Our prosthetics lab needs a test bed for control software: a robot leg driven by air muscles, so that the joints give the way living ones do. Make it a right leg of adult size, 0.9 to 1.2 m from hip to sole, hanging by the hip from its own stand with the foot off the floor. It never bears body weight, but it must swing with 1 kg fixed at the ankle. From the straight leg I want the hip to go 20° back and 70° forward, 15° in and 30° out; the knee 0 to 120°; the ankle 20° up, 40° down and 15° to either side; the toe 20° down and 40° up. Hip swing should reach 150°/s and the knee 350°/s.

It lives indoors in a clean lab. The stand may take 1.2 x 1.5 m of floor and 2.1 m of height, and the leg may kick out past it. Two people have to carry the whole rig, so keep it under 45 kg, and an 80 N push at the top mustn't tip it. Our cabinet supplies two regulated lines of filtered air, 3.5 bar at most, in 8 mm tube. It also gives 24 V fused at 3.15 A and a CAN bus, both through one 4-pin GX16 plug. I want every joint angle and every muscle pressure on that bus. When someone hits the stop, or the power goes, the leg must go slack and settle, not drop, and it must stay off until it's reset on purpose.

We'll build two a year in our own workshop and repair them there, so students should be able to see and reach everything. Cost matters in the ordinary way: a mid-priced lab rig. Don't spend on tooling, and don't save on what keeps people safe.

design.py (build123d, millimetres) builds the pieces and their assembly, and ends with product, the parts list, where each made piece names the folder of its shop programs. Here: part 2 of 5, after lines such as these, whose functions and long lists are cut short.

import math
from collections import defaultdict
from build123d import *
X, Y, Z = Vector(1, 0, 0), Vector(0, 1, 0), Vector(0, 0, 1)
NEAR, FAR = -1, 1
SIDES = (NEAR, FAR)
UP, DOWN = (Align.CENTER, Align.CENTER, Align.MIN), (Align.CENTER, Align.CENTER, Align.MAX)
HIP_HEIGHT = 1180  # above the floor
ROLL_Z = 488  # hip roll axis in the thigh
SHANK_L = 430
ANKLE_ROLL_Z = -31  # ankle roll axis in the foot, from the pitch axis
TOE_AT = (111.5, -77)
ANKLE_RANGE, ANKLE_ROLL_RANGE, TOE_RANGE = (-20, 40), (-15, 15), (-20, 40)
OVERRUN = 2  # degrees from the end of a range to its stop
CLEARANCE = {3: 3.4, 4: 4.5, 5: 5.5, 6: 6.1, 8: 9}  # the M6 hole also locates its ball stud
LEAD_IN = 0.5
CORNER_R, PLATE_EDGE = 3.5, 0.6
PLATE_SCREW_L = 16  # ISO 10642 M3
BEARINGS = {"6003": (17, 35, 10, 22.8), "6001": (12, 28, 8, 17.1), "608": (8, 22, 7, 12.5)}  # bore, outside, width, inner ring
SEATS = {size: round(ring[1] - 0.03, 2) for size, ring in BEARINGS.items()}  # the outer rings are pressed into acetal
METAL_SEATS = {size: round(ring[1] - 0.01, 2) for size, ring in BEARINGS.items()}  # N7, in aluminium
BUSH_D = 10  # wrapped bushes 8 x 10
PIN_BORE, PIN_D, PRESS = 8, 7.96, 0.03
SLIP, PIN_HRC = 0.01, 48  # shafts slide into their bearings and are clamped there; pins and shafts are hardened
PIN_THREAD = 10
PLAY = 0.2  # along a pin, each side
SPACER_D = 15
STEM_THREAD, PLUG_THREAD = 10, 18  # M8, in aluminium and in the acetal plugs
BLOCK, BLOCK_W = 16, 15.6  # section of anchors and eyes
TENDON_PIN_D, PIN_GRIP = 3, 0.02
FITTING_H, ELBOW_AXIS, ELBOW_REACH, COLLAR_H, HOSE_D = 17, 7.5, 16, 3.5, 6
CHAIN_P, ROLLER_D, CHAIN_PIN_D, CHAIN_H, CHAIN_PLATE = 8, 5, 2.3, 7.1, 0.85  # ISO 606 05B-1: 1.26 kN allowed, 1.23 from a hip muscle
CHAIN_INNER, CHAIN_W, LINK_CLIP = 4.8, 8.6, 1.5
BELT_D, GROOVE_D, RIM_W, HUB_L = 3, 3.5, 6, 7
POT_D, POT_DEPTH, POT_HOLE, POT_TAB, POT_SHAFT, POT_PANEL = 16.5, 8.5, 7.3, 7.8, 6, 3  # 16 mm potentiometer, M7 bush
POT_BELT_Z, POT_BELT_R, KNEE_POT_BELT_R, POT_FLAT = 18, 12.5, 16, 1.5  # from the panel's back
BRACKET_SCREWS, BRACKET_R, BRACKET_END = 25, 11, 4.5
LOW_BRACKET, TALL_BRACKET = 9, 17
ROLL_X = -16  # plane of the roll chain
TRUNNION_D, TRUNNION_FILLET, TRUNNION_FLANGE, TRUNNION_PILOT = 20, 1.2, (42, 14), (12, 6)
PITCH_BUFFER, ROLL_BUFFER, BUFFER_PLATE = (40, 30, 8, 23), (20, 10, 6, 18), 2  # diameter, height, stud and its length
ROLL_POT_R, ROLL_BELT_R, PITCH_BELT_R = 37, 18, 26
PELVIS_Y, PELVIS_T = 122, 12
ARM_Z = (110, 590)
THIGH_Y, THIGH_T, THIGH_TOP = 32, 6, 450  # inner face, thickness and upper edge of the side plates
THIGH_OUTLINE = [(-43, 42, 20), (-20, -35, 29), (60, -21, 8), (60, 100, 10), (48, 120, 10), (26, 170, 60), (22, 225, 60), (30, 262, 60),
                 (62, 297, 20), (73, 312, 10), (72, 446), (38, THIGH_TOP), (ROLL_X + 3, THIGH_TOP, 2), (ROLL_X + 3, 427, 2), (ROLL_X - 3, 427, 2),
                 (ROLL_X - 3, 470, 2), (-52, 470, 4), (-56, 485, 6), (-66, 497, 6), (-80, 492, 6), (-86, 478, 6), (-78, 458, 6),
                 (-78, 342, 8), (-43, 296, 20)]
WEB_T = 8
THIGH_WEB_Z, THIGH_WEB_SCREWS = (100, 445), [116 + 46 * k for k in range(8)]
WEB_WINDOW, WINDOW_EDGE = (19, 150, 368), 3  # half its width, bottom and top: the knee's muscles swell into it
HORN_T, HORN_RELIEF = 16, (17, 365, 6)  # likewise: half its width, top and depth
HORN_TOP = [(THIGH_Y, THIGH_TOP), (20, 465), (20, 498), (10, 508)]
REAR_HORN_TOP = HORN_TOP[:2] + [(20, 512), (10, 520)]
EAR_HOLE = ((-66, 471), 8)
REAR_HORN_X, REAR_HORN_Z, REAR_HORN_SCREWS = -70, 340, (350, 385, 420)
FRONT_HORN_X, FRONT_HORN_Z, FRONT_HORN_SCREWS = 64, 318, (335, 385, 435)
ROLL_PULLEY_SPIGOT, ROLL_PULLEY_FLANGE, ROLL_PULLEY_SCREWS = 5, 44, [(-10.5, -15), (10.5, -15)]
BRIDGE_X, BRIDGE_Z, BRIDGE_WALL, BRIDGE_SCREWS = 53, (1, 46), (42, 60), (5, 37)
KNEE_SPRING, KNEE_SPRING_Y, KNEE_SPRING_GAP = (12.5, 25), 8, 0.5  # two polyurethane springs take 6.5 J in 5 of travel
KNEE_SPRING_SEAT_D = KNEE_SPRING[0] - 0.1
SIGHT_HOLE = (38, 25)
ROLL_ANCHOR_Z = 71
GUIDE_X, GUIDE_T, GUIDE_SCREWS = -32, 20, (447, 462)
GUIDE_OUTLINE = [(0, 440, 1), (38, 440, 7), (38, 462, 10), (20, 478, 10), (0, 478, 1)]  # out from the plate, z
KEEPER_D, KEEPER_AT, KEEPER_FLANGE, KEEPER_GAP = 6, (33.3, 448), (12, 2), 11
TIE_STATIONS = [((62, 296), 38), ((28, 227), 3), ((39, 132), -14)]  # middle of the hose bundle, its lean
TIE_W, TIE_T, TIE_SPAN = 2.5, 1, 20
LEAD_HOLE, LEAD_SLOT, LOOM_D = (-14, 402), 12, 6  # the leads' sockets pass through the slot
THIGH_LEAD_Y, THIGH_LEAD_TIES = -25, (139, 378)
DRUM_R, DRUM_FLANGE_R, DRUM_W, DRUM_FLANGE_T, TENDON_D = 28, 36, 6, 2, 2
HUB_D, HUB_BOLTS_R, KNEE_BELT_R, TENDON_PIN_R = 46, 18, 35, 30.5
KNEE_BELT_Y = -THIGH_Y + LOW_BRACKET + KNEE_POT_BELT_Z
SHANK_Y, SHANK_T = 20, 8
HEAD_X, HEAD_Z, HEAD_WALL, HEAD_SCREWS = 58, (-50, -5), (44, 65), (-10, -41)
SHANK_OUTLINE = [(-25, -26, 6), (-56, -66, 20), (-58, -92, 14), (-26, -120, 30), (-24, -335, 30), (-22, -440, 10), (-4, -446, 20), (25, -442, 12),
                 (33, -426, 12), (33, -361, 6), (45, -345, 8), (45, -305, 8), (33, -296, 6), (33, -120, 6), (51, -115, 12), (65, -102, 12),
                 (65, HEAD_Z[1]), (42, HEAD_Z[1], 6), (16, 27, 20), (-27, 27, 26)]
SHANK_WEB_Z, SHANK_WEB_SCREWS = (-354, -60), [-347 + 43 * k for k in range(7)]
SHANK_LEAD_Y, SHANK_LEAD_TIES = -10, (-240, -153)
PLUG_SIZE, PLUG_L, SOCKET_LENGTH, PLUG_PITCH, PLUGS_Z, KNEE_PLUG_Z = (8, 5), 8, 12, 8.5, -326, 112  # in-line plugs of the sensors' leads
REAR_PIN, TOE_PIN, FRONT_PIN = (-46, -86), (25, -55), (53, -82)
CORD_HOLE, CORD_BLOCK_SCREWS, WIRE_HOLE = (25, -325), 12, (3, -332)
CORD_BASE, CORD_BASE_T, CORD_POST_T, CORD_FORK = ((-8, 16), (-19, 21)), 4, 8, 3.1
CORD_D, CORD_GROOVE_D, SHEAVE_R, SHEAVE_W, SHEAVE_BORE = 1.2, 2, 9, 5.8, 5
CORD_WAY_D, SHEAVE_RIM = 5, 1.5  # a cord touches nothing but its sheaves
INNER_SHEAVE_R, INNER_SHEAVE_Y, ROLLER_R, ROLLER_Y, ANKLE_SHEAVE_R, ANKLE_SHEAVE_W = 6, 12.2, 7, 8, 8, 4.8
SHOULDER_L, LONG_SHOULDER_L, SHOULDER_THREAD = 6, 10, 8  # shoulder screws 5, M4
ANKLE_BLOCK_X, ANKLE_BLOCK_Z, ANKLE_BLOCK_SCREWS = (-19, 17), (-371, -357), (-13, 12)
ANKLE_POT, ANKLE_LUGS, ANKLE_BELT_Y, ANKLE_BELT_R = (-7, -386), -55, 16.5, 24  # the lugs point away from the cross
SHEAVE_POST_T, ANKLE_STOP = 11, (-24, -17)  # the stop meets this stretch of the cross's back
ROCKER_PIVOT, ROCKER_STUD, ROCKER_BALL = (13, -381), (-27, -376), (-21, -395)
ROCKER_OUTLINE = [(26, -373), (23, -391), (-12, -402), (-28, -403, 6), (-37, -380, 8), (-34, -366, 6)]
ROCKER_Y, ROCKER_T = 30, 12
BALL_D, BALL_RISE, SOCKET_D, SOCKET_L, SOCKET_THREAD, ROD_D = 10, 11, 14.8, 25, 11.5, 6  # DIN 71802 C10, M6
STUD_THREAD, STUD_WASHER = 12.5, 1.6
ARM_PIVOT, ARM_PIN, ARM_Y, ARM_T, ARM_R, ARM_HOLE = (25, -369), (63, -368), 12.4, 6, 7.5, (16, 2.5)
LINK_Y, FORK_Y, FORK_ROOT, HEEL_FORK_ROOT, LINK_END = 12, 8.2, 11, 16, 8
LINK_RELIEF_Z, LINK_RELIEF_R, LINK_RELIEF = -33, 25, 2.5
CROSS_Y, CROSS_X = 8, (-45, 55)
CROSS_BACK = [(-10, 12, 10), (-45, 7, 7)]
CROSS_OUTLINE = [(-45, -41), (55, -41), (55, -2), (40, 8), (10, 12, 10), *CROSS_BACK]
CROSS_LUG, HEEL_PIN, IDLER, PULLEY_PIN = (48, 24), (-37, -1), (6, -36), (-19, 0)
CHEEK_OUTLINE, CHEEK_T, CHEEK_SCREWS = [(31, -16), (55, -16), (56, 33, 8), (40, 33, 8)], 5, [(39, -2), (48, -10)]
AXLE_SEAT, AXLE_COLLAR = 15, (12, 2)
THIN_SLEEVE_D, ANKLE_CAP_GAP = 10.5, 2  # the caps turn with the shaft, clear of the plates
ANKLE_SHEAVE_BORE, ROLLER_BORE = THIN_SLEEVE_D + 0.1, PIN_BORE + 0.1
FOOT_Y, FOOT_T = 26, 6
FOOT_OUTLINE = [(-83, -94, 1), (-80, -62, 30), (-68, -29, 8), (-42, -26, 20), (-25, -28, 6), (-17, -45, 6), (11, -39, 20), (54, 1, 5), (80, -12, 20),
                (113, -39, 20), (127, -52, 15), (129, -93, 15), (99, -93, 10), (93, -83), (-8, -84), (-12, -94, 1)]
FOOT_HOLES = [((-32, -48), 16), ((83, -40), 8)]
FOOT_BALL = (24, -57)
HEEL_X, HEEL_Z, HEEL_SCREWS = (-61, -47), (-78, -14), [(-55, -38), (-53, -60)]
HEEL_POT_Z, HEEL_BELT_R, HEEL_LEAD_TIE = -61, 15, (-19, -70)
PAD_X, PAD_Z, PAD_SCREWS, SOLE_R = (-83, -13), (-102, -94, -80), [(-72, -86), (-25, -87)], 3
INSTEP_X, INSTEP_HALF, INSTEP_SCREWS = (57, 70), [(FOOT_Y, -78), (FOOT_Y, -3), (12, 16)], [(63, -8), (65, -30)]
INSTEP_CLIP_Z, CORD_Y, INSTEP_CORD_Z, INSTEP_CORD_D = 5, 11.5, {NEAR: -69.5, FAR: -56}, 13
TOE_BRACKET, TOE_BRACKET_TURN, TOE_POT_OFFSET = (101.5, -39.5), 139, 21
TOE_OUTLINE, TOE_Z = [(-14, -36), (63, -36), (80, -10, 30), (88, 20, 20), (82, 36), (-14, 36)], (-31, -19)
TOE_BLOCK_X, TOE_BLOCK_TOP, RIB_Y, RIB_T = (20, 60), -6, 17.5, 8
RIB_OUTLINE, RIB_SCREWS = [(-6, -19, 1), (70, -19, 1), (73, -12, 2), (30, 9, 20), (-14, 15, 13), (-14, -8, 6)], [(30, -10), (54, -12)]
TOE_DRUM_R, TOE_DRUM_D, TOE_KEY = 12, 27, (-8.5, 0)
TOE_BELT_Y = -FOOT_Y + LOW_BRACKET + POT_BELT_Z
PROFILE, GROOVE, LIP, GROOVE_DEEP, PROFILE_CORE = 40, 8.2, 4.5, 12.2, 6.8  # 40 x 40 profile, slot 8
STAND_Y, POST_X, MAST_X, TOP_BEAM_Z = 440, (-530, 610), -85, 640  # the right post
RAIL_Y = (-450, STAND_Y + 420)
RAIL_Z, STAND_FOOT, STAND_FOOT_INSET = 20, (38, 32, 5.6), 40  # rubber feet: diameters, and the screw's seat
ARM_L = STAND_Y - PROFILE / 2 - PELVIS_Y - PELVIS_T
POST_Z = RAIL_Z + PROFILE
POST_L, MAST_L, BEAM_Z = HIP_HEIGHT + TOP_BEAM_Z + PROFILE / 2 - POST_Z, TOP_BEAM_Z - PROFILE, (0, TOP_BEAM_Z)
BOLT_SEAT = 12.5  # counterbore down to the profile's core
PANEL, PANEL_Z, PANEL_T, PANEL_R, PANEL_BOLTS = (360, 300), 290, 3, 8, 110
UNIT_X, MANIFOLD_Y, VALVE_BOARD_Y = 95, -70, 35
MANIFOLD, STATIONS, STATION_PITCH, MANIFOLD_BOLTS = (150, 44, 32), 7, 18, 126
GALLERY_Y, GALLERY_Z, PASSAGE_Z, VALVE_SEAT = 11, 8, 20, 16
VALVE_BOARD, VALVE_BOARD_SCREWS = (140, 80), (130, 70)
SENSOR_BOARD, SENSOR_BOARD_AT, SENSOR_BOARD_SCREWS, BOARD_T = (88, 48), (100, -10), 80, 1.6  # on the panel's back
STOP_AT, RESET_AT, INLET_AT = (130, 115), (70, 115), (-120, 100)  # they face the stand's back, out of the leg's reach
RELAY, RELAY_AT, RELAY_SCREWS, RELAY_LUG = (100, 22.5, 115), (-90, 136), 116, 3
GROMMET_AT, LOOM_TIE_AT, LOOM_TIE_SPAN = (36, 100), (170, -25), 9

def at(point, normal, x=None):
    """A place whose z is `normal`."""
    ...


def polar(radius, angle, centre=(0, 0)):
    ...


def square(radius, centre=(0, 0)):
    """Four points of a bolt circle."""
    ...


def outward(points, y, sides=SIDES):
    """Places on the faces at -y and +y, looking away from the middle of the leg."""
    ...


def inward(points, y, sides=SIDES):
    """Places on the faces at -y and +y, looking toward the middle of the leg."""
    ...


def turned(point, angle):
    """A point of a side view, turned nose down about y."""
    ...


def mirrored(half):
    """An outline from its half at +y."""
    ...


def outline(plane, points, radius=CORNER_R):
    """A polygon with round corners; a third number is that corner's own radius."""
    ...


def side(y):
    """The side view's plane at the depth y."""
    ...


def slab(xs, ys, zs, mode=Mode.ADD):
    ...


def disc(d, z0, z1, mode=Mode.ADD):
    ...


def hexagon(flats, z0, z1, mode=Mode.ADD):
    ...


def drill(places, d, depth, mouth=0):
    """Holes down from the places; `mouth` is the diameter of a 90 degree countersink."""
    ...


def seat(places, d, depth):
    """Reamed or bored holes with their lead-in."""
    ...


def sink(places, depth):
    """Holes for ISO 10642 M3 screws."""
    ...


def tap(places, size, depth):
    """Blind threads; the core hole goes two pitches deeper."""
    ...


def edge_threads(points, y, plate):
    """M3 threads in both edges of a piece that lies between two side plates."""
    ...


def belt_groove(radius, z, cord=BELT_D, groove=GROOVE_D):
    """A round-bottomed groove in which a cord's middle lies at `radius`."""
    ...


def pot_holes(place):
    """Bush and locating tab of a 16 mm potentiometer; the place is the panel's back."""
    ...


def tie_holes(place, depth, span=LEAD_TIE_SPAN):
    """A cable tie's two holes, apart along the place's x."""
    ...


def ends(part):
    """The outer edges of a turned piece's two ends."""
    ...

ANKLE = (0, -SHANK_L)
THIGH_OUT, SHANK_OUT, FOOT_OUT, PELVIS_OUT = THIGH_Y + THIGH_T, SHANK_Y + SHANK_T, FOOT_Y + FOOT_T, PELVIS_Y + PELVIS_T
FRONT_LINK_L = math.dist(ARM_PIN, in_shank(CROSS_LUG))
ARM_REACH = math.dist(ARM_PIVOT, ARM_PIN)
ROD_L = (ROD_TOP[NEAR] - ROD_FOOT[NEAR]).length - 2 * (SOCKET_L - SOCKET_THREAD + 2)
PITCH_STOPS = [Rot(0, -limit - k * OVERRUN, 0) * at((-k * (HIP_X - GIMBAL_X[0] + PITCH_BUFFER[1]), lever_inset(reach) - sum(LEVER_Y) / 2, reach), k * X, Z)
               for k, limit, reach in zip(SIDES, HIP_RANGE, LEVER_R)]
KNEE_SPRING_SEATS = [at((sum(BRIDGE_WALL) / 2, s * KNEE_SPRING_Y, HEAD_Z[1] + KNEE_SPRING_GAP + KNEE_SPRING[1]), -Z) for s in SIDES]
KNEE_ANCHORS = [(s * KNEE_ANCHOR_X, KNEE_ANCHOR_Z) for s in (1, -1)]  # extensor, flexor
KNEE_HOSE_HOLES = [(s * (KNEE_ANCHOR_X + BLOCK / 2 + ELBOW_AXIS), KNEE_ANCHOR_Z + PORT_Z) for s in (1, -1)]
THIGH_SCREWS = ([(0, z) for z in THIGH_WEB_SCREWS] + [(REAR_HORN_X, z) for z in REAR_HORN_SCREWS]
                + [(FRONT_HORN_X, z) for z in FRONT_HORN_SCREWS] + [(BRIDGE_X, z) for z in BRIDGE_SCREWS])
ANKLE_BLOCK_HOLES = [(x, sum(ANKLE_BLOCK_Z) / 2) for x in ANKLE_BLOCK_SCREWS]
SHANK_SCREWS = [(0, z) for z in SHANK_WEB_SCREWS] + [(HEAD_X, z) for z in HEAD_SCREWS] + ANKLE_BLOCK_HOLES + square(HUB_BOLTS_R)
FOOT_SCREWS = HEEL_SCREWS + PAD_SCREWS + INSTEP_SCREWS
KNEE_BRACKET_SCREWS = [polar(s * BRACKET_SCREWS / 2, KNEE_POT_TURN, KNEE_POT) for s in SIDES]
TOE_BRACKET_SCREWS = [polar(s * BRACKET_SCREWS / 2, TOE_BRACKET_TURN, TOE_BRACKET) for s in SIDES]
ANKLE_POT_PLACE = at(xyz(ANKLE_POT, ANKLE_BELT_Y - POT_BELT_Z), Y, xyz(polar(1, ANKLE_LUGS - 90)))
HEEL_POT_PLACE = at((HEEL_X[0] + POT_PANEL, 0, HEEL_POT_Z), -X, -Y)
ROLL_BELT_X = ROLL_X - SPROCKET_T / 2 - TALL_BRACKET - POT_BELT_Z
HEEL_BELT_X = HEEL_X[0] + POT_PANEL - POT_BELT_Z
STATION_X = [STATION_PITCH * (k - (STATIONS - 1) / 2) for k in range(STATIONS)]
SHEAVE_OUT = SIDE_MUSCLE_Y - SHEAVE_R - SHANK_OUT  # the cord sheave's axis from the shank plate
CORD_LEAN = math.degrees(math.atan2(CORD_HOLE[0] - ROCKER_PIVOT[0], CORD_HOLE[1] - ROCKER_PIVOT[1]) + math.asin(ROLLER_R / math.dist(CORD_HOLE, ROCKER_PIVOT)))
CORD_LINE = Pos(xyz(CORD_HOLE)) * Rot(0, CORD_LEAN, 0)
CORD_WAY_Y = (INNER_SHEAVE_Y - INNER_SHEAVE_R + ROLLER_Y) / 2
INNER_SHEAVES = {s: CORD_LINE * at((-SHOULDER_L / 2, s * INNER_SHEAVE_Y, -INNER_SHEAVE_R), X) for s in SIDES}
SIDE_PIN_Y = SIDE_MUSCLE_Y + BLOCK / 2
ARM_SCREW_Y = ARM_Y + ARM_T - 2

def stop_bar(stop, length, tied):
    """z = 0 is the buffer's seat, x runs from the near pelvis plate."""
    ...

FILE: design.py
def make_stop_block():
    return stop_bar(PITCH_STOPS[1], PELVIS_Y + PITCH_STOPS[1].position.Y + PITCH_BUFFER[0] / 2, False)


# ================================================================ sensor drives
SET_SCREW_Z, SET_SCREW_L = -RIM_W / 2 - 3, 5


def pulley(radius, bore):
    """The belt runs at z = 0; the hub below it has a set screw on +y."""
    with BuildPart() as part:
        disc(2 * radius + 1, -RIM_W / 2, RIM_W / 2)
        disc(hub_d(bore), -RIM_W / 2 - HUB_L, -RIM_W / 2)
        belt_groove(radius, 0)
        seat([Pos(0, 0, RIM_W / 2)], bore, RIM_W + HUB_L)
        drill([at((0, hub_d(bore) / 2, SET_SCREW_Z), Y)], 3, hub_d(bore) / 2)
    return part.part


def hub_d(bore):
    return round(bore) + 10


def make_pot_pulley():
    return pulley(POT_BELT_R, POT_SHAFT)


def make_knee_pot_pulley():
    return pulley(KNEE_POT_BELT_R, POT_SHAFT)


def make_pitch_pulley():
    return pulley(PITCH_BELT_R, TRUNNION_D)


def make_heel_pulley():
    return pulley(HEEL_BELT_R, PIN_BORE)


ROLL_PULLEY_BELT = ROLL_BELT_X - REAR_HORN_X - HORN_T / 2


def make_roll_pulley():
    """Screwed to the rear horn; its spigot keeps the bearing there."""
    with BuildPart() as part:
        disc(BEARINGS["6001"][1] - 0.1, -ROLL_PULLEY_SPIGOT, 0)
        disc(ROLL_PULLEY_FLANGE, 0, ROLL_PULLEY_BELT - RIM_W / 2)
        disc(2 * ROLL_BELT_R + 1, 0, ROLL_PULLEY_BELT + RIM_W / 2)
        chamfer(ends(part.part)[0], LEAD_IN)
        belt_groove(ROLL_BELT_R, ROLL_PULLEY_BELT)
        Hole(11)
        tap([at((*p, 0), -Z) for p in ROLL_PULLEY_SCREWS], 3, 4.8)
    return part.part


def make_ankle_pulley():
    """z is the shank's y; a dowel in the cross drives it, and the far cord's sheave runs on its hub."""
    with BuildPart() as part:
        disc(2 * ANKLE_BELT_R + 1, ANKLE_BELT_Y - RIM_W / 2, ANKLE_BELT_Y + RIM_W / 2)
        disc(THIN_SLEEVE_D, CROSS_Y, SHANK_Y)
        belt_groove(ANKLE_BELT_R, ANKLE_BELT_Y)
        Hole(4)
        with Locations(PULLEY_PIN):
            Hole(1.5)
    return part.part


def make_ankle_inner_sleeve():
    """The near cord's sheave runs on it, behind its collar."""
    with BuildPart() as part:
        disc(THIN_SLEEVE_D, CROSS_Y, SHANK_Y)
        disc(SPACER_D, ANKLE_BELT_Y - RIM_W / 2, ANKLE_BELT_Y)
        Hole(4.05)
    return part.part


def bracket(height, offset):
    """Carries a potentiometer `height` off the wall at z = 0; its two screws are `offset` from the shaft."""
    x, r = BRACKET_SCREWS / 2, BRACKET_END
    with BuildPart() as part:
        if offset:
            points = [(-BRACKET_R, -BRACKET_R, 10), (BRACKET_R, -BRACKET_R, 10), (x + r, offset - r, 4), (x + r, offset + r, 4),
                      (-x - r, offset + r, 4), (-x - r, offset - r, 4)]
            gap = ((-2 * x, 2 * x), (-2 * x, offset - r))
        else:
            points = [(-8, -BRACKET_R, 5), (8, -BRACKET_R, 5), (x + r, -r, 4), (x + r, r, 4), (8, BRACKET_R, 5), (-8, BRACKET_R, 5),
                      (-x - r, r, 4), (-x - r, -r, 4)]
            gap = ((-POT_D / 2 - 0.75, POT_D / 2 + 0.75), (-2 * x, 2 * x))
        extrude(outline(Plane.XY, points), amount=height + POT_PANEL, dir=Z)
        slab(*gap, (0, height), Mode.SUBTRACT)
        pot_holes(Pos(0, 0, height))
        screws = [at((s * x, offset, 0), -Z) for s in SIDES]
        drill(screws, 3, PLATE_SCREW_L - 1)
        drill(screws, 2.5, height + POT_PANEL)
    return part.part


def make_roll_pot_bracket():
    return bracket(TALL_BRACKET, 0)


def make_knee_pot_bracket():
    return bracket(LOW_BRACKET, 0)


def make_toe_pot_bracket():
    return bracket(LOW_BRACKET, TOE_POT_OFFSET)


# ================================================================ thigh
def tie_hole(middle, lean):
    return polar(-TIE_SPAN / 2, -lean, middle)


def thigh_plate(s):
    def holes(points):
        return outward(points, THIGH_OUT, [s])

    with BuildPart() as part:
        extrude(outline(side(s * THIGH_Y), THIGH_OUTLINE), amount=THIGH_T, dir=s * Y)
        chamfer(part.faces().sort_by(Axis((0, 0, 0), s * Y))[-1].edges(), PLATE_EDGE)
        sink(holes(THIGH_SCREWS), THIGH_T)
        seat(holes([(0, 0)]), 12, THIGH_T)
        seat(holes(KNEE_ANCHORS + [(ROLL_X, ROLL_ANCHOR_Z)]), PIN_BORE, THIGH_T)
        drill(holes([(GUIDE_X, z) for z in GUIDE_SCREWS] + [tie_hole(*t) for t in TIE_STATIONS]), CLEARANCE[3], THIGH_T)
        drill(holes([SIGHT_HOLE]), 7, THIGH_T)
        drill(holes(EAR_HOLE[:1]), EAR_HOLE[1], THIGH_T)
        if s == NEAR:
            drill(holes(KNEE_BRACKET_SCREWS), CLEARANCE[3], THIGH_T)
        else:
            drill(holes(KNEE_HOSE_HOLES), 9, THIGH_T)
    return part.part


def make_near_thigh_plate():
    return thigh_plate(NEAR)


def make_far_thigh_plate():
    return thigh_plate(FAR)


def cross_piece(xs, zs, screws, y, plate):
    """A flat piece that stands across a bone, between its side plates."""
    slab(xs, (-y, y), zs)
    edge_threads(screws, y, plate)


def web_ties(y, heights):
    """Where the sensors' leads are tied to a web's back."""
    return [at((-WEB_T / 2, y, z), -X, Y) for z in heights]


def make_thigh_web():
    wide, bottom, top = WEB_WINDOW
    with BuildPart() as part:
        cross_piece((-WEB_T / 2, WEB_T / 2), THIGH_WEB_Z, [(0, z) for z in THIGH_WEB_SCREWS], THIGH_Y, THIGH_T)
        extrude(outline(Plane.YZ, mirrored([(wide, bottom), (wide, top)]), wide - 2), amount=WEB_T, both=True, mode=Mode.SUBTRACT)
        chamfer([edge for face in part.faces().filter_by(Plane.YZ) for wire in face.inner_wires() for edge in wire.edges()], WINDOW_EDGE)
        for place in web_ties(THIGH_LEAD_Y, THIGH_LEAD_TIES):
            tie_holes(place, WEB_T)
    return part.part


def make_knee_bridge():
    """The straight shank's head lands on the springs in its lower edge."""
    depth = KNEE_SPRING_SEATS[0].position.Z - BRIDGE_Z[0]
    mouths = [place * Pos(0, 0, depth) for place in KNEE_SPRING_SEATS]
    with BuildPart() as part:
        cross_piece(BRIDGE_WALL, BRIDGE_Z, [(BRIDGE_X, z) for z in BRIDGE_SCREWS], THIGH_Y, THIGH_T)
        drill(mouths, KNEE_SPRING_SEAT_D, depth)
        drill(mouths, KNEE_SPRING[0] + 2, depth - 3)  # room to bulge
    return part.part


def horn(x, bottom, top, screws, seat_depth):
    inside = -math.copysign(1, x) * X
    bearing_d = BEARINGS["6001"][1]
    with BuildPart() as part:
        extrude(outline(Plane.YZ.offset(x), mirrored([(THIGH_Y, bottom, 1)] + top), 6), amount=HORN_T / 2, both=True)
        mouth = at(Vector(x, 0, ROLL_Z) + inside * HORN_T / 2, inside)
        seat([mouth], SEATS["6001"], seat_depth)
        drill([mouth], bearing_d - 8, HORN_T)
        edge_threads([(x, z) for z in screws], THIGH_Y, THIGH_T)
        if x < 0:  # for the roll pulley and the sensors' loom
            drill([at((x - HORN_T / 2, y, ROLL_Z + z), -X) for y, z in ROLL_PULLEY_SCREWS], CLEARANCE[3], HORN_T)
            with BuildSketch(Plane.YZ.offset(x)):
                with Locations(LEAD_HOLE):
                    SlotOverall(LEAD_SLOT, LOOM_D + 0.5, rotation=90)
            extrude(amount=HORN_T, both=True, mode=Mode.SUBTRACT)
        else:  # room for the extensor to swell
            wide, high, deep = HORN_RELIEF
            extrude(outline(Plane.YZ.offset(x - HORN_T / 2), mirrored([(wide, bottom - wide), (wide, high)]), 12), amount=deep, dir=X, mode=Mode.SUBTRACT)
    return part.part


def make_rear_horn():
    return horn(REAR_HORN_X, REAR_HORN_Z, REAR_HORN_TOP, REAR_HORN_SCREWS, BEARINGS["6001"][2] + ROLL_PULLEY_SPIGOT)


def make_front_horn():
    return horn(FRONT_HORN_X, FRONT_HORN_Z, HORN_TOP, FRONT_HORN_SCREWS, BEARINGS["6001"][2])


def make_chain_guide():
    """y runs out from the thigh plate."""
    with BuildPart() as part:
        extrude(outline(Plane.YZ, GUIDE_OUTLINE), amount=GUIDE_T / 2, both=True)
        drill([at((GUIDE_T / 2, *KEEPER_AT), X)], 3, GUIDE_T)  # M3 right through: the guide serves either side
        tap([at((0, 0, z), -Y) for z in GUIDE_SCREWS], 3, 11.5)
    return part.part


def make_chain_keeper():
    """Keeps a slack roll chain on its sprocket; z = 0 is the guide's face."""
    with BuildPart() as part:
        disc(KEEPER_D, 0, KEEPER_GAP)
        disc(KEEPER_FLANGE[0], KEEPER_GAP, KEEPER_GAP + KEEPER_FLANGE[1])
        chamfer(ends(part.part)[1], LEAD_IN)
        Hole(CLEARANCE[3] / 2)
    return part.part


# ================================================================ knee and shank
TENDON_PIN_AT = polar(TENDON_PIN_R, 45)


def make_knee_hub():
    """z is the shank's y: bearing housing, tendon drum and sensor pulley in one."""
    _, bearing_d, bearing_w, _ = BEARINGS["6001"]
    with BuildPart() as part:
        disc(HUB_D, -SHANK_Y, SHANK_Y)
        disc(2 * KNEE_BELT_R + 1, KNEE_BELT_Y - RIM_W / 2, 0)
        disc(2 * DRUM_R - TENDON_D, 0, DRUM_W)
        disc(2 * DRUM_FLANGE_R, -DRUM_FLANGE_T, 0)
        disc(2 * DRUM_FLANGE_R, DRUM_W, DRUM_W + DRUM_FLANGE_T)
        belt_groove(KNEE_BELT_R, KNEE_BELT_Y)
        Hole(bearing_d / 2 - 3)
        seat([at((0, 0, s * SHANK_Y), s * Z) for s in SIDES], METAL_SEATS["6001"], bearing_w)
        tap([at((*p, s * SHANK_Y), s * Z) for s in SIDES for p in square(HUB_BOLTS_R)], 3, PLATE_SCREW_L - SHANK_T + 1.5)
        with Locations(TENDON_PIN_AT):  # both tendons end on a dowel
            Hole((TENDON_PIN_D - PIN_GRIP) / 2)
    return part.part


def shank_plate(s):
    _, bearing_d, bearing_w, _ = BEARINGS["608"]

    def holes(points):
        return outward(points, SHANK_OUT, [s])

    with BuildPart() as part:
        extrude(outline(side(s * SHANK_Y), SHANK_OUTLINE), amount=SHANK_T, dir=s * Y)
        chamfer(part.faces().sort_by(Axis((0, 0, 0), s * Y))[-1].edges(), PLATE_EDGE)
        sink(holes(SHANK_SCREWS), SHANK_T)
        drill(holes([(0, 0)]), 20, SHANK_T)
        seat(holes([REAR_PIN, TOE_PIN, FRONT_PIN, ROCKER_PIVOT]), PIN_BORE, SHANK_T)
        seat(inward([ANKLE], SHANK_Y, [s]), SEATS["608"], bearing_w)
        drill(holes([ANKLE]), bearing_d - 6, SHANK_T)
        drill(holes([(CORD_HOLE[0], CORD_HOLE[1] + k * CORD_BLOCK_SCREWS) for k in SIDES]), 3, SHANK_T)
        drill(holes([WIRE_HOLE]), 2.5, SHANK_T)
        drill(holes([CORD_HOLE]), CORD_WAY_D, SHANK_T)
    return part.part


def make_near_shank_plate():
    return shank_plate(NEAR)


def make_far_shank_plate():
    return shank_plate(FAR)


PLUG_TIE, PLUG_TIE_SPAN = web_ties(0, [PLUGS_Z + SOCKET_LENGTH / 2])[0], 2 * PLUG_PITCH + PLUG_SIZE[0] + TIE_T

def make_shank_web():
    with BuildPart() as part:
        cross_piece((-WEB_T / 2, WEB_T / 2), SHANK_WEB_Z, [(0, z) for z in SHANK_WEB_SCREWS], SHANK_Y, SHANK_T)
        tie_holes(PLUG_TIE, WEB_T, PLUG_TIE_SPAN)
        for place in web_ties(SHANK_LEAD_Y, SHANK_LEAD_TIES):
            tie_holes(place, WEB_T)
    return part.part


def make_shank_head():
    with BuildPart() as part:
        cross_piece(HEAD_WALL, HEAD_Z, [(HEAD_X, z) for z in HEAD_SCREWS], SHANK_Y, SHANK_T)
    return part.part


def make_cord_block():
    """z runs out from the shank plate, y up; the toe cord goes in at the origin."""
    (x0, x1), (y0, y1) = CORD_BASE
    with BuildPart() as part:
        extrude(outline(Plane.XY, [(x0, y0), (x1, y0), (x1, y1), (x0, y1)]), amount=CORD_BASE_T, dir=Z)
        post = [(0, 1, 0.5), (2 * SHEAVE_R, 1, 0.5), (2 * SHEAVE_R, SHEAVE_OUT + 8, 8), (0, SHEAVE_OUT + 8, 8)]
        extrude(outline(Plane.YZ.offset(CORD_FORK), post), amount=CORD_POST_T, dir=X)
        outer = CORD_FORK - LONG_SHOULDER_L
        slab((outer, -CORD_FORK), (SHEAVE_R - 6, SHEAVE_R + 6), (0, SHEAVE_OUT + 6))  # bears the screw's other end
        drill([at((outer, SHEAVE_R, SHEAVE_OUT), -X)], SHEAVE_BORE, LONG_SHOULDER_L)
        drill([at((CORD_FORK, SHEAVE_R, SHEAVE_OUT), -X)], 4, CORD_POST_T)
        drill([Pos(0, s * CORD_BLOCK_SCREWS, CORD_BASE_T) for s in SIDES], CLEARANCE[3], CORD_BASE_T)
        drill([Pos(0, 0, CORD_BASE_T)], CORD_WAY_D - 1, CORD_BASE_T)
    return part.part


def make_sheave(radius=SHEAVE_R, width=SHEAVE_W, bore=SHEAVE_BORE):
    with BuildPart() as part:
        Cylinder(radius + SHEAVE_RIM, width)
        belt_groove(radius, 0, CORD_D, CORD_GROOVE_D)
        Hole(bore / 2)
    return part.part


def make_inner_sheave():
    return make_sheave(INNER_SHEAVE_R)


def make_ankle_sheave():
    return make_sheave(ANKLE_SHEAVE_R, ANKLE_SHEAVE_W, ANKLE_SHEAVE_BORE)


def make_cord_roller():
    """z runs out from the shank's middle: two of them fill the rocker pin between the plates."""
    with BuildPart() as part:
        disc(THIN_SLEEVE_D, PLAY / 2, SHANK_Y - PLAY)
        disc(2 * (ROLLER_R + SHEAVE_RIM), ROLLER_Y - ANKLE_SHEAVE_W / 2, ROLLER_Y + ANKLE_SHEAVE_W / 2)
        belt_groove(ROLLER_R, ROLLER_Y, CORD_D, CORD_GROOVE_D)
        Hole(ROLLER_BORE / 2)
    return part.part


def make_ankle_block():
    """Ties the shank plates. It carries the guide arms' pivot, the inner sheaves and the pitch potentiometer, and stops the pointed foot."""
    (x0, x1), (z0, z1) = ANKLE_BLOCK_X, ANKLE_BLOCK_Z
    px, pz = ANKLE_POT
    ax, az = ARM_PIVOT
    (u0, v0, _), (u1, v1, _) = CROSS_BACK
    stop = [(x, z - SHANK_L, 1) for u in ANKLE_STOP for x, z in [turned((u, v0 + (v1 - v0) * (u - u0) / (u1 - u0)), ANKLE_RANGE[1] + OVERRUN)]]
    face, clear = -SHOULDER_L / 2, WEB_T / 2 + 0.5

    def post(u, v, radius):
        p = (CORD_LINE * Pos(u, 0, v)).position
        return p.X, p.Z, radius

    foot = post(face, (z1 - post(face, 0, 0)[1]) / math.cos(math.radians(CORD_LEAN)), 2.5)
    body = [(x0, z0, 0.5), (x1, z0, 0.5), (x1, z1, 0.5), foot, post(face, 0, 1), post(face - SHEAVE_POST_T, 0, 1), (clear, z1 + 14, 2), (clear, z1, 2.5), (x0, z1, 0.5)]
    with BuildPart() as part:
        extrude(outline(Plane.XZ, body), amount=SHANK_Y, both=True)
        nose = [(x1 - 5, z0, 0.5), (x1 - 1, z0, 5), (ax - 3, az - 7, 6), (ax + 7, az - 7, 7), (ax + 7, z1, 7), (x1 - 5, z1, 0.5)]
        extrude(outline(Plane.XZ, nose), amount=LINK_Y, both=True)
        panel = [(x0, z0 + 2, 0.5), *stop, (px + 10, pz - 12, 8), (px + 10, z0, 3), (x1 - 2, z0, 0.4), (x1 - 2, z0 + 2, 0.5)]
        extrude(outline(side(ANKLE_BELT_Y - POT_BELT_Z), panel), amount=POT_PANEL, dir=Y)
        pot_holes(ANKLE_POT_PLACE)
        seat(outward([ARM_PIVOT], LINK_Y, [NEAR]), PIN_BORE, 2 * LINK_Y)
        edge_threads(ANKLE_BLOCK_HOLES, SHANK_Y, SHANK_T)
        drill(INNER_SHEAVES.values(), 4, SHEAVE_POST_T)
        drill([CORD_LINE * Pos(0, s * CORD_WAY_Y, 0) for s in SIDES], CORD_WAY_D, CORD_HOLE[1] - az + 8)
    return part.part


# ================================================================ ankle
def make_rocker():
    with BuildPart() as part:
        extrude(outline(Plane.XZ, ROCKER_OUTLINE, 2), amount=ROCKER_T / 2, both=True)
        seat(outward([ROCKER_PIVOT], ROCKER_T / 2, [NEAR]), BUSH_D, ROCKER_T)
        seat(outward([ROCKER_STUD], ROCKER_T / 2, [NEAR]), PIN_BORE, ROCKER_T)
        drill(outward([ROCKER_BALL], ROCKER_T / 2, [NEAR]), ROD_D, ROCKER_T)
    return part.part


STUD_L = SIDE_PIN_Y - ROCKER_Y - ROCKER_T


def make_rocker_stud():
    with BuildPart() as part:
        disc(PIN_BORE + PRESS, -ROCKER_T, 0)
        disc(PIN_D, 0, STUD_L)
        chamfer(ends(part.part), LEAD_IN)
        tap([Pos(0, 0, STUD_L)], 4, PIN_THREAD)
    return part.part


ROD_THREAD = 16


def make_ankle_rod():
    with BuildPart() as part:  # M6 at both ends
        Cylinder(ROD_D / 2, ROD_L)
        chamfer(ends(part.part), 0.6)
    return part.part


def make_guide_arm():
    """z = 0 is its inner face, x runs from the pivot to the muscle's pin."""
    with BuildPart() as part:
        with BuildSketch():
            with Locations((ARM_REACH / 2, 0)):
                SlotCenterToCenter(ARM_REACH, 2 * ARM_R)
        extrude(amount=ARM_T)
        seat([Pos(0, 0, ARM_T)], PIN_BORE, ARM_T)
        drill([Pos(ARM_HOLE[0], 0, ARM_T)], ARM_HOLE[1], ARM_T)
        with Locations((ARM_REACH, 0, ARM_T)):
            CounterBoreHole(3.95, 5, ARM_Y + ARM_T - ARM_SCREW_Y)
    return part.part


def make_front_link():
    """A fork for the front muscle's eye at the origin, a tongue for the cross below."""
    with BuildPart() as part:
        with BuildSketch(Plane.XZ):
            with Locations((0, -FRONT_LINK_L / 2)):
                SlotCenterToCenter(FRONT_LINK_L, BLOCK, rotation=90)
            with Locations((LINK_RELIEF - LINK_RELIEF_R - BLOCK / 2, LINK_RELIEF_Z)):  # clears the arms' pivot with the foot raised
                Circle(LINK_RELIEF_R, mode=Mode.SUBTRACT)
        extrude(amount=LINK_Y, both=True)
        slab((-BLOCK, BLOCK), (-FORK_Y, FORK_Y), (-FORK_ROOT, BLOCK), Mode.SUBTRACT)
        for s in SIDES:
            slab((-BLOCK, BLOCK), (s * BLOCK_W / 2, s * LINK_Y), (-FRONT_LINK_L - BLOCK, 13 - FRONT_LINK_L), Mode.SUBTRACT)
        drill(outward([(0, 0), (0, -FRONT_LINK_L)], LINK_Y, [NEAR]), PIN_BORE, 2 * LINK_Y)
    return part.part


def make_ankle_cross():
    with BuildPart() as part:
        extrude(outline(Plane.XZ, CROSS_OUTLINE), amount=CROSS_Y, both=True)
        seat(outward([(0, 0), HEEL_PIN], CROSS_Y, [NEAR]), PIN_BORE, 2 * CROSS_Y)
        drill(outward(CHEEK_SCREWS, CROSS_Y, [NEAR]), 3, 2 * CROSS_Y)
        drill(outward([IDLER], CROSS_Y, [NEAR]), 4, 2 * CROSS_Y)
        drill(outward([PULLEY_PIN], CROSS_Y, [NEAR]), 2.98, 2 * CROSS_Y)
        seat([at((x, 0, ANKLE_ROLL_Z), s * X) for x, s in zip(CROSS_X, SIDES)], PIN_BORE, AXLE_SEAT + 2)
    return part.part


def cheek(s):
    with BuildPart() as part:
        extrude(outline(side(s * CROSS_Y), CHEEK_OUTLINE), amount=CHEEK_T, dir=s * Y)
        seat(outward([CROSS_LUG], CROSS_Y + CHEEK_T, [s]), PIN_BORE, CHEEK_T)
        sink(outward(CHEEK_SCREWS, CROSS_Y + CHEEK_T, [s]), CHEEK_T)
    return part.part


def make_near_cheek():
    return cheek(NEAR)


def make_far_cheek():
    return cheek(FAR)


JOURNAL_D = BEARINGS["608"][0] - SLIP  # the bearings slide on, and the foot's plates hold them against the collars


def axle(journal):
    """A stub of the ankle's roll axis, pressed into the cross at z = 0."""
    with BuildPart() as part:
        disc(PIN_BORE + PRESS, -AXLE_SEAT, 0)
        disc(AXLE_COLLAR[0], 0, AXLE_COLLAR[1])
        disc(JOURNAL_D, AXLE_COLLAR[1], AXLE_COLLAR[1] + journal)
        chamfer(ends(part.part), LEAD_IN)
    return part.part


REAR_JOURNAL = HEEL_X[1] - HEEL_BELT_X + RIM_W / 2


def make_front_axle():
    return axle(BEARINGS["608"][2])


def make_rear_axle():
    return axle(REAR_JOURNAL)


# ================================================================ foot and toe
def foot_plate(s):
    def holes(points):
        return outward(points, FOOT_OUT, [s])

    with BuildPart() as part:
        extrude(outline(side(s * FOOT_Y), FOOT_OUTLINE), amount=FOOT_T, dir=s * Y)
        chamfer(part.faces().sort_by(Axis((0, 0, 0), s * Y))[-1].edges(), PLATE_EDGE)
        sink(holes(FOOT_SCREWS + (TOE_BRACKET_SCREWS if s == NEAR else [])), FOOT_T)
        seat(holes([TOE_AT]), PIN_BORE, FOOT_T)
        drill(holes([FOOT_BALL]), CLEARANCE[6], FOOT_T)
        for point, d in FOOT_HOLES:
            drill(holes([point]), d, FOOT_T)
    return part.part


def make_near_foot_plate():
    return foot_plate(NEAR)


def make_far_foot_plate():
    return foot_plate(FAR)


HEEL_TIE = at((HEEL_X[1], *HEEL_LEAD_TIE), X, Y)


def make_heel_block():
    _, bearing_d, bearing_w, _ = BEARINGS["608"]
    thick = HEEL_X[1] - HEEL_X[0]
    with BuildPart() as part:
        extrude(outline(Plane.YZ.offset(HEEL_X[0]), mirrored([(FOOT_Y, HEEL_Z[0], 1), (FOOT_Y, -30, 6), (12, HEEL_Z[1], 6)])), amount=thick, dir=X)
        mouth = at((HEEL_X[1], 0, ANKLE_ROLL_Z), X)
        seat([mouth], SEATS["608"], bearing_w)
        drill([mouth], bearing_d - 6, thick)
        with BuildSketch(Plane.YZ.offset(HEEL_X[1])):  # room for the roll potentiometer
            with Locations((0, HEEL_POT_Z - 15)):
                SlotCenterToCenter(30, 22, rotation=90)
        extrude(amount=POT_PANEL - thick, mode=Mode.SUBTRACT)
        pot_holes(HEEL_POT_PLACE)
        tie_holes(HEEL_TIE, thick)
        edge_threads(HEEL_SCREWS, FOOT_Y, FOOT_T)
    return part.part


def make_instep_block():
    _, bearing_d, bearing_w, _ = BEARINGS["608"]
    thick = INSTEP_X[1] - INSTEP_X[0]
    with BuildPart() as part:
        extrude(outline(Plane.YZ.offset(INSTEP_X[0]), mirrored(INSTEP_HALF), 2), amount=thick, dir=X)
        mouth = at((INSTEP_X[0], 0, ANKLE_ROLL_Z), -X)
        seat([mouth], SEATS["608"], bearing_w)
        drill([mouth], bearing_d - 6, bearing_w + 1)
        drill([at((INSTEP_X[0], s * CORD_Y, z), -X) for s, z in INSTEP_CORD_Z.items()], INSTEP_CORD_D, thick)  # the toe cords pass clear
        drill([at((INSTEP_X[0], 0, INSTEP_CLIP_Z), -X)], 3, thick)
        edge_threads(INSTEP_SCREWS, FOOT_Y, FOOT_T)
    return part.part


def make_heel_pad():
    (x0, x1), (sole, step, top) = PAD_X, PAD_Z
    with BuildPart() as part:
        extrude(outline(Plane.XY.offset(sole), [(x0, -FOOT_OUT), (x1, -FOOT_OUT), (x1, FOOT_OUT), (x0, FOOT_OUT)], 5), amount=step - sole, dir=Z)
        fillet(part.edges().group_by(Axis.Z)[0], SOLE_R)
        slab((x0 + 4, x1 - 4), (-FOOT_Y, FOOT_Y), (step, top))
        edge_threads(PAD_SCREWS, FOOT_Y, FOOT_T)
    return part.part


def make_toe_plate():
    with BuildPart() as part:
        extrude(outline(Plane.XY.offset(TOE_Z[0]), TOE_OUTLINE, 7), amount=TOE_Z[1] - TOE_Z[0], dir=Z)
        fillet(part.edges().group_by(Axis.Z)[0] + part.edges().group_by(Axis.Z)[-1], SOLE_R)
        slab(TOE_BLOCK_X, (-RIB_Y, RIB_Y), (TOE_Z[1], TOE_BLOCK_TOP))
        edge_threads(RIB_SCREWS, RIB_Y, RIB_T)
    return part.part


def make_toe_rib():
    with BuildPart() as part:
        extrude(outline(Plane.XZ, RIB_OUTLINE), amount=RIB_T / 2, both=True)
        seat(outward([(0, 0)], RIB_T / 2, [NEAR]), BUSH_D, RIB_T)
        drill(outward(RIB_SCREWS, RIB_T / 2, [NEAR]), CLEARANCE[3], RIB_T)
        drill(outward([TOE_KEY], RIB_T / 2, [NEAR]), 3, RIB_T)
    return part.part


def make_toe_drum():
    """z is the toe's y; a dowel through both ribs drives it."""
    with BuildPart() as part:
        Cylinder(TOE_DRUM_D / 2, 2 * RIB_Y)
        belt_groove(POT_BELT_R, TOE_BELT_Y)
        for s in SIDES:
            belt_groove(TOE_DRUM_R, s * CORD_Y, CORD_D, CORD_GROOVE_D)
        Hole(PIN_BORE / 2 + 0.05)
        with Locations(TOE_KEY):
            Hole(1.475)
        drill([at((TOE_DRUM_D / 2, 0, s * CORD_Y), X) for s in SIDES], 3, TOE_DRUM_D / 2)  # each cord's eye goes round an M3 screw
    return part.part


# ================================================================ stand and valve panel
def profile_section():
    """Outline and holes of the 40 x 40 profile."""
    h, g = PROFILE / 2, GROOVE / 2
    half = [(h - 1, 1 - h), (h, 3.5 - h), (h, -g), (h - LIP, -g), (h - LIP, -10), (13, -10), (h - GROOVE_DEEP, -4.8)]
    face = half + [(u, -v) for u, v in reversed(half[1:])]
    void = [(12.5, 12.5), (18, 12.5), (18, 17), (17, 18), (12.5, 18)]

    def quarter_turns(points, k):
        return [((u, v), (-v, u), (-u, -v), (v, -u))[k] for u, v in points]

    return [p for k in range(4) for p in quarter_turns(face, k)], [quarter_turns(void, k) for k in range(4)]


PROFILES = {  # length; threaded ends; bolt holes along it, with the side of their heads
    "Floor rail": (RAIL_Y[1] - RAIL_Y[0], (), [(STAND_Y - RAIL_Y[0], -Y)]),
    "Post": (POST_L, (0,), [(HIP_HEIGHT + z - POST_Z, -X) for z in BEAM_Z]),
    "Beam": (POST_X[1] - POST_X[0] - PROFILE, (0, 1), [(MAST_X - POST_X[0] - PROFILE / 2, -Y)]),
    "Mast": (MAST_L, (0, 1), [(z - PROFILE / 2, Y) for z in ARM_Z]),
    "Stand arm": (ARM_L, (0, 1), [])}
PROFILE_THREAD = 22


def make_profile(name):
    length, threaded, bolts = PROFILES[name]
    section, voids = profile_section()
    with BuildPart() as part:
        with BuildSketch():
            Polygon(*section, align=None)
            for void in voids:
                Polygon(*void, align=None, mode=Mode.SUBTRACT)
            Circle(PROFILE_CORE / 2, mode=Mode.SUBTRACT)
        extrude(amount=length)
        for end in threaded:
            drill([at((0, 0, end * length), Z if end else -Z)], 8, PROFILE_THREAD)
        for z, way in bolts:
            with Locations(at(way * PROFILE / 2 + Z * z, way)):
                CounterBoreHole(CLEARANCE[8] / 2, 7, BOLT_SEAT, PROFILE)
    return part.part


def valve_board_holes(x=0, y=0):
    return [(x + i * VALVE_BOARD_SCREWS[0] / 2, y + j * VALVE_BOARD_SCREWS[1] / 2) for i in SIDES for j in SIDES]


PANEL_HOLES = ([((0, s * PANEL_BOLTS), CLEARANCE[8]) for s in SIDES] + [(STOP_AT, 22.3), (RESET_AT, 22.3), (INLET_AT, 16.2)]
               + [((s * UNIT_X + k * MANIFOLD_BOLTS / 2, MANIFOLD_Y), CLEARANCE[4]) for s in SIDES for k in SIDES]
               + [(p, CLEARANCE[3]) for s in SIDES for p in valve_board_holes(s * UNIT_X, VALVE_BOARD_Y)]
               + [((SENSOR_BOARD_AT[0] + s * SENSOR_BOARD_SCREWS / 2, SENSOR_BOARD_AT[1]), CLEARANCE[3]) for s in SIDES]
               + [((LOOM_TIE_AT[0], LOOM_TIE_AT[1] + s * LOOM_TIE_SPAN / 2), CLEARANCE[3]) for s in SIDES]
               + [((RELAY_AT[0] + s * RELAY_SCREWS / 2, RELAY_AT[1]), CLEARANCE[4]) for s in SIDES] + [(GROMMET_AT, 12)])


def make_valve_panel():
    with BuildPart() as part:
        with BuildSketch():
            RectangleRounded(*PANEL, PANEL_R)
            for point, d in PANEL_HOLES:
                with Locations(point):
                    Circle(d / 2, mode=Mode.SUBTRACT)
        extrude(amount=PANEL_T)
    return part.part


def make_manifold():
    """Each station's passage joins the outlet below, the vent and fill valves, and the pressure sensor above."""
    length, height, thick = MANIFOLD
    valves = [Pos(x, s * GALLERY_Y, thick) for x in STATION_X for s in SIDES]
    with BuildPart() as part:
        Box(length, height, thick, align=UP)
        for s in SIDES:  # supply gallery above, exhaust gallery below
            drill([at((-length / 2, s * GALLERY_Y, GALLERY_Z), -X)], 9, length)
            drill([at((k * length / 2, s * GALLERY_Y, GALLERY_Z), k * X) for k in SIDES], 10, 10)
        drill(valves, 8, 8)
        drill(valves, 6.8, VALVE_SEAT)
        drill(valves, 3, thick - GALLERY_Z)
        drill([at((x, height / 2, PASSAGE_Z), Y) for x in STATION_X], 4.2, height)
        drill([at((x, s * height / 2, PASSAGE_Z), s * Y) for x in STATION_X for s in SIDES], 5, 6)
        tap([at((s * MANIFOLD_BOLTS / 2, 0, 0), -Z) for s in SIDES], 4, 11)
    return part.part


def board(size, holes):
    with BuildPart() as part:
        with BuildSketch():
            Rectangle(*size)
            with Locations(*holes):
                Circle(1.6, mode=Mode.SUBTRACT)
        extrude(amount=BOARD_T)
    return part.part


SENSOR_BOARD_HOLES = [(s * SENSOR_BOARD_SCREWS / 2, 0) for s in SIDES]


def make_sensor_board():
    return board(SENSOR_BOARD, SENSOR_BOARD_HOLES)


def make_valve_board():
    return board(VALVE_BOARD, valve_board_holes())


# ================================================================ bought parts
SCREW_HEADS = {  # diameter, height and key
    "ISO4762": {3: (5.5, 3, 2.5), 4: (7, 4, 3), 5: (8.5, 5, 4), 6: (10, 6, 5), 8: (13, 8, 6)},
    "ISO7380": {3: (5.7, 1.65, 2), 4: (7.6, 2.2, 2.5), 8: (14, 4.4, 5)},
    "ISO10642": {3: (6.72, 1.86, 2)}, "ISO4026": {3: (3, 0, 1.5)}}


def make_screw(standard, d, length):
    head, height, key = SCREW_HEADS[standard][d]
    r, tip = d / 2, 0.12 * d
    top = height if standard in ("ISO4762", "ISO7380") else 0
    with BuildPart() as part:
        with BuildSketch(Plane.XZ):
            with BuildLine():
                shank = [(0, top), (0, -length), (r - tip, -length), (r, tip - length)]
                if standard == "ISO4762":
                    Polyline(*shank, (r, 0), (head / 2, 0), (head / 2, 0.9 * top), (0.45 * head, top), close=True)
                elif standard == "ISO7380":
                    Polyline((0.65 * key, top), *shank, (r, 0), (head / 2, 0), (head / 2, 0.15 * top))
                    RadiusArc((head / 2, 0.15 * top), (0.65 * key, top), -0.55 * head)
                elif standard == "ISO10642":
                    Polyline(*shank, (r, -height), (head / 2, 0), close=True)
                else:
                    Polyline(*shank, (r, 0), close=True)
            make_face()
        revolve(axis=Axis.Z)
        hexagon(key, top - 0.55 * (height or d), top, Mode.SUBTRACT)
    return part.part


def make_ring(d, bore, length):
    """Washers, sleeves, bushes and bearing rings."""
    with BuildPart() as part:
        Cylinder(d / 2, length, align=UP)
        Hole(bore / 2)
    return part.part


def make_bearing_inner(size):
    bore, _, width, ring = BEARINGS[size]
    return make_ring(ring, bore, width)


def make_bearing_outer(size):
    _, d, width, ring = BEARINGS[size]
    return make_ring(d, ring + 0.4, width)


def make_dowel(d, length):
    with BuildPart() as part:
        Cylinder(d / 2, length, align=UP)
        chamfer(ends(part.part), d / 10)
    return part.part


def make_nut(d, flats, height):
    with BuildPart() as part:
        hexagon(flats, 0, height)
        Hole(d / 2)
    return part.part


def make_flange_nut():
    with BuildPart() as part:
        disc(14.2, 0, 1.1)
        hexagon(10, 0, 6)
        Hole(ROD_D / 2)
    return part.part


def make_shoulder_screw(shoulder):
    with BuildPart() as part:  # z = 0 is the shoulder's end
        disc(4, -SHOULDER_THREAD, -2)
        disc(3, -2, 0)
        disc(SHEAVE_BORE - 0.02, 0, shoulder)
        disc(9, shoulder, shoulder + 4)
        hexagon(2.5, shoulder + 2, shoulder + 4, Mode.SUBTRACT)
    return part.part


def make_stud(stem):
    with BuildPart() as part:
        Cylinder(4, PLUG_THREAD + stem + STEM_THREAD, align=DOWN)
    return part.part


def make_buffer(d, height, stud, stud_l):
    with BuildPart() as part:
        disc(d, BUFFER_PLATE, height)
        fillet(ends(part.part)[1], 1.5)
    return part.part


def make_buffer_plate(d, height, stud, stud_l):
    with BuildPart() as part:
        disc(d, 0, BUFFER_PLATE)
        disc(stud, -stud_l, 0)
    return part.part


def make_stand_foot():
    top, bottom, web = STAND_FOOT
    with BuildPart() as part:  # z = 0 lies on the rail
        Cone(top / 2, bottom / 2, RAIL_Z, align=UP)
        with Locations((0, 0, RAIL_Z)):
            CounterBoreHole(3.2, 6.5, RAIL_Z - web)
    return part.part


def make_lead_plug(length):
    with BuildPart() as part:  # it lies on z = 0, its lead runs along y
        slab((-PLUG_SIZE[0] / 2, PLUG_SIZE[0] / 2), (0, length), (0, PLUG_SIZE[1]))
        chamfer(part.edges().filter_by(Axis.Y).group_by(Axis.Z)[-1], 1)
    return part.part


def make_o_ring():
    with BuildPart() as part:
        Torus(4.75, 0.75)
    return part.part


def make_grommet():
    with BuildPart() as part:  # z = 0 is the panel's front
        disc(12, -PANEL_T, 0)
        disc(16, 0, 2)
        disc(16, -PANEL_T - 2, -PANEL_T)
        fillet(ends(part.part), 0.8)
        Hole(4)
    return part.part


def make_profile_cap():
    with BuildPart() as part:
        with BuildSketch():
            RectangleRounded(PROFILE, PROFILE, 4)
        extrude(amount=4)
        fillet(part.edges().group_by(Axis.Z)[-1], 1.5)
        disc(PROFILE_CORE + 0.08, -10, 0)
    return part.part


def make_fitting():
    with BuildPart() as part:
        disc(5, -4, 0)
        disc(9.5, 0, FITTING_H)
        chamfer(ends(part.part), 0.5)
        Hole(1.25)
        disc(HOSE_D + 0.2, 3, FITTING_H, Mode.SUBTRACT)
    return part.part


def make_collar():
    with BuildPart() as part:
        disc(12, 0, COLLAR_H)
        fillet(ends(part.part)[1], 1)
        Hole(HOSE_D / 2 + 0.1)
    return part.part


def make_banjo_bolt(needle=False):
    with BuildPart() as part:
        disc(5, -4, 13)
        disc(9, 0, 1.5)
        hexagon(7, 13, 17)
        if needle:
            disc(3, 17, 23)
            disc(6, 23, 27)
        disc(2.5, -4, 9, Mode.SUBTRACT)
        drill([at((0, 3, ELBOW_AXIS), Y)], 2.5, 3)
    return part.part


def make_banjo_body():
    with BuildPart() as part:  # its socket points to +y
        disc(11, 1.5, 13)
        with Locations(at((0, 4, ELBOW_AXIS), Y)):
            Cylinder(5.9, ELBOW_REACH - 4, align=UP)
        Hole(2.5)
        drill([at((0, ELBOW_REACH, ELBOW_AXIS), Y)], HOSE_D + 0.2, 10)
        drill([at((0, ELBOW_REACH, ELBOW_AXIS), Y)], 2.5, ELBOW_REACH)
    return part.part


def make_ball_stud():
    with BuildPart() as part:  # the ball's centre is the origin
        Sphere(BALL_D / 2)
        disc(5, -BALL_RISE, 0)
        hexagon(8, -BALL_RISE, 3 - BALL_RISE)
        disc(ROD_D, -BALL_RISE - STUD_THREAD, -BALL_RISE)
    return part.part


def make_ball_socket():
    with BuildPart() as part:  # open toward -z, its shank along +x
        Sphere(SOCKET_D / 2)
        with Locations(at((0, 0, 0), X)):
            Cylinder(3.5, 9, align=UP)
        with Locations(at((8, 0, 0), X)):
            Cylinder(5, SOCKET_L - 8, align=UP)
        with Locations((0, 0, -2.8)):
            Cylinder(SOCKET_D / 2, 6, align=DOWN, mode=Mode.SUBTRACT)
        Sphere(BALL_D / 2 + 0.03, mode=Mode.SUBTRACT)
        drill([at((SOCKET_L, 0, 0), X)], ROD_D, SOCKET_THREAD)
    return part.part


def make_pot_body():
    with BuildPart() as part:  # z = 0 is the panel's back, the lugs point to -y
        disc(POT_D, -POT_DEPTH, 0)
        fillet(ends(part.part)[0], 0.8)
        slab((-7, 7), (-12.5, 0), (-3.3, -1.9))
        for x in (-5, 0, 5):
            slab((x - 1.1, x + 1.1), (-17.5, 0), (-3.8, -3.3))
        disc(7, 0, 7)
        slab((POT_TAB - 0.45, POT_TAB + 0.45), (-1.2, 1.2), (-0.5, 1.5))
        disc(POT_SHAFT + 0.12, -1.5, 7, Mode.SUBTRACT)
    return part.part


def make_pot_shaft():
    with BuildPart() as part:
        disc(POT_SHAFT, -1.4, 20)
        chamfer(ends(part.part)[1], 0.5)
        slab((-5, 5), (POT_FLAT, 5), (10, 20), Mode.SUBTRACT)
    return part.part


def make_pot_nut():
    with BuildPart() as part:
        disc(11.6, POT_PANEL, POT_PANEL + 0.5)
        hexagon(10, POT_PANEL + 0.5, POT_PANEL + 2.5)
        Hole(3.5)
    return part.part


def belt_length(radius, span, pot=POT_BELT_R):
    lean = math.asin((radius - pot) / span)
    return 2 * span * math.cos(lean) + radius * (math.pi + 2 * lean) + pot * (math.pi - 2 * lean)


def make_belt(radius, span, pot=POT_BELT_R):
    """Round a joint's pulley at the origin and a potentiometer's at x = span."""
    angle = math.degrees(math.acos((radius - pot) / span))
    big, small = [polar(radius, s * angle) for s in SIDES], [polar(pot, s * angle, (span, 0)) for s in SIDES]
    with BuildPart() as part:
        with BuildLine() as path:
            Line(big[1], small[1])
            ThreePointArc(small[1], (span + pot, 0), small[0])
            Line(small[0], big[0])
            ThreePointArc(big[0], (-radius, 0), big[1])
        with BuildSketch(Plane(origin=path.line @ 0, z_dir=path.line % 0)):
            Circle(BELT_D / 2)
        sweep()
    return part.part


def chain(points, run):
    """Links through the points, in the xy plane. A run starts with an open bush and ends with the plates of its last link."""
    with BuildPart() as part:
        for k, (a, b) in enumerate(zip(points, points[1:])):
            face = CHAIN_INNER / 2 + (0.1 if k % 2 else -CHAIN_PLATE)
            with BuildSketch(Plane.XY.offset(face), Plane.XY.offset(-face - CHAIN_PLATE)):
                with Locations(((a[0] + b[0]) / 2, (a[1] + b[1]) / 2)):
                    SlotCenterToCenter(CHAIN_P, CHAIN_H - 0.6 * (k % 2), rotation=math.degrees(math.atan2(b[1] - a[1], b[0] - a[0])))
        extrude(amount=CHAIN_PLATE)
        with Locations(*(points[:-1] if run else points)):
            Cylinder(ROLLER_D / 2, CHAIN_INNER)
        with Locations(*points[1:-1]):
            Cylinder(CHAIN_PIN_D / 2, CHAIN_W)
        if run:
            with Locations(points[0]):
                Hole(CHAIN_PIN_D / 2 + 0.02)
    return part.part


def make_chain_run(pitches):
    """From the tangent point at the origin to the muscle at +y."""
    return chain([(0, k * CHAIN_P) for k in range(pitches, -2, -1)], True)


def make_chain_wrap(teeth, radius, pitches):
    """The links that lie on a sprocket, from one tooth past +x, anticlockwise."""
    return chain([polar(radius, 360 * k / teeth) for k in range(1, pitches)], False)

def make_connecting_link():
    """Two plates on two pins, with its spring clip on +z."""
    face = CHAIN_INNER / 2 + 0.1
    with BuildPart() as part:
        for z, thick, height in ((-face - CHAIN_PLATE, CHAIN_PLATE, CHAIN_H - 0.6), (face, CHAIN_PLATE, CHAIN_H - 0.6), (face + CHAIN_PLATE, 0.5, ROLLER_D)):
            with BuildSketch(Plane.XY.offset(z)):
                with Locations((0, CHAIN_P / 2)):
                    SlotCenterToCenter(CHAIN_P, height, rotation=90)
            extrude(amount=thick)
        with Locations((0, 0, -CHAIN_W / 2), (0, CHAIN_P, -CHAIN_W / 2)):
            Cylinder(CHAIN_PIN_D / 2, CHAIN_W + LINK_CLIP, align=UP)
    return part.part


def make_cable_tie(span, height, radius, crown=5):
    """Closed round hoses: inside it is `span` along x and `height` along y; `radius` rounds the two corners at y = 0."""
    crown = min(crown, span / 2 - 0.5, height - radius - 0.5)

    def loop(grow):
        x = span / 2 + grow
        return outline(Plane.XY, mirrored([(x, -grow, radius + grow), (x, height + grow, crown + grow)]))

    with BuildPart() as part:
        extrude(loop(TIE_T), amount=TIE_W / 2, both=True)
        extrude(loop(0), amount=TIE_W, both=True, mode=Mode.SUBTRACT)
        slab((-span / 2 - 3.5, -span / 2 - TIE_T / 2), (height - crown - 2.5, height - crown + 1), (-2, 2))
    return part.part


def make_slot_nut(size=8):
    with BuildPart() as part:  # its shoulders lie on z = 0, the groove runs along x
        with BuildSketch(Plane.YZ.offset(-8)):
            Polygon(*mirrored([(4.35, -6.4), (6.75, -4), (6.75, 0), (3.9, 0), (3.9, 1.2)]), align=None)
        extrude(amount=22)
        with Locations((11.65, 0, -5.95)):
            Sphere(1.75)
        Hole(size / 2)
    return part.part


CORNER_BOLT = 22
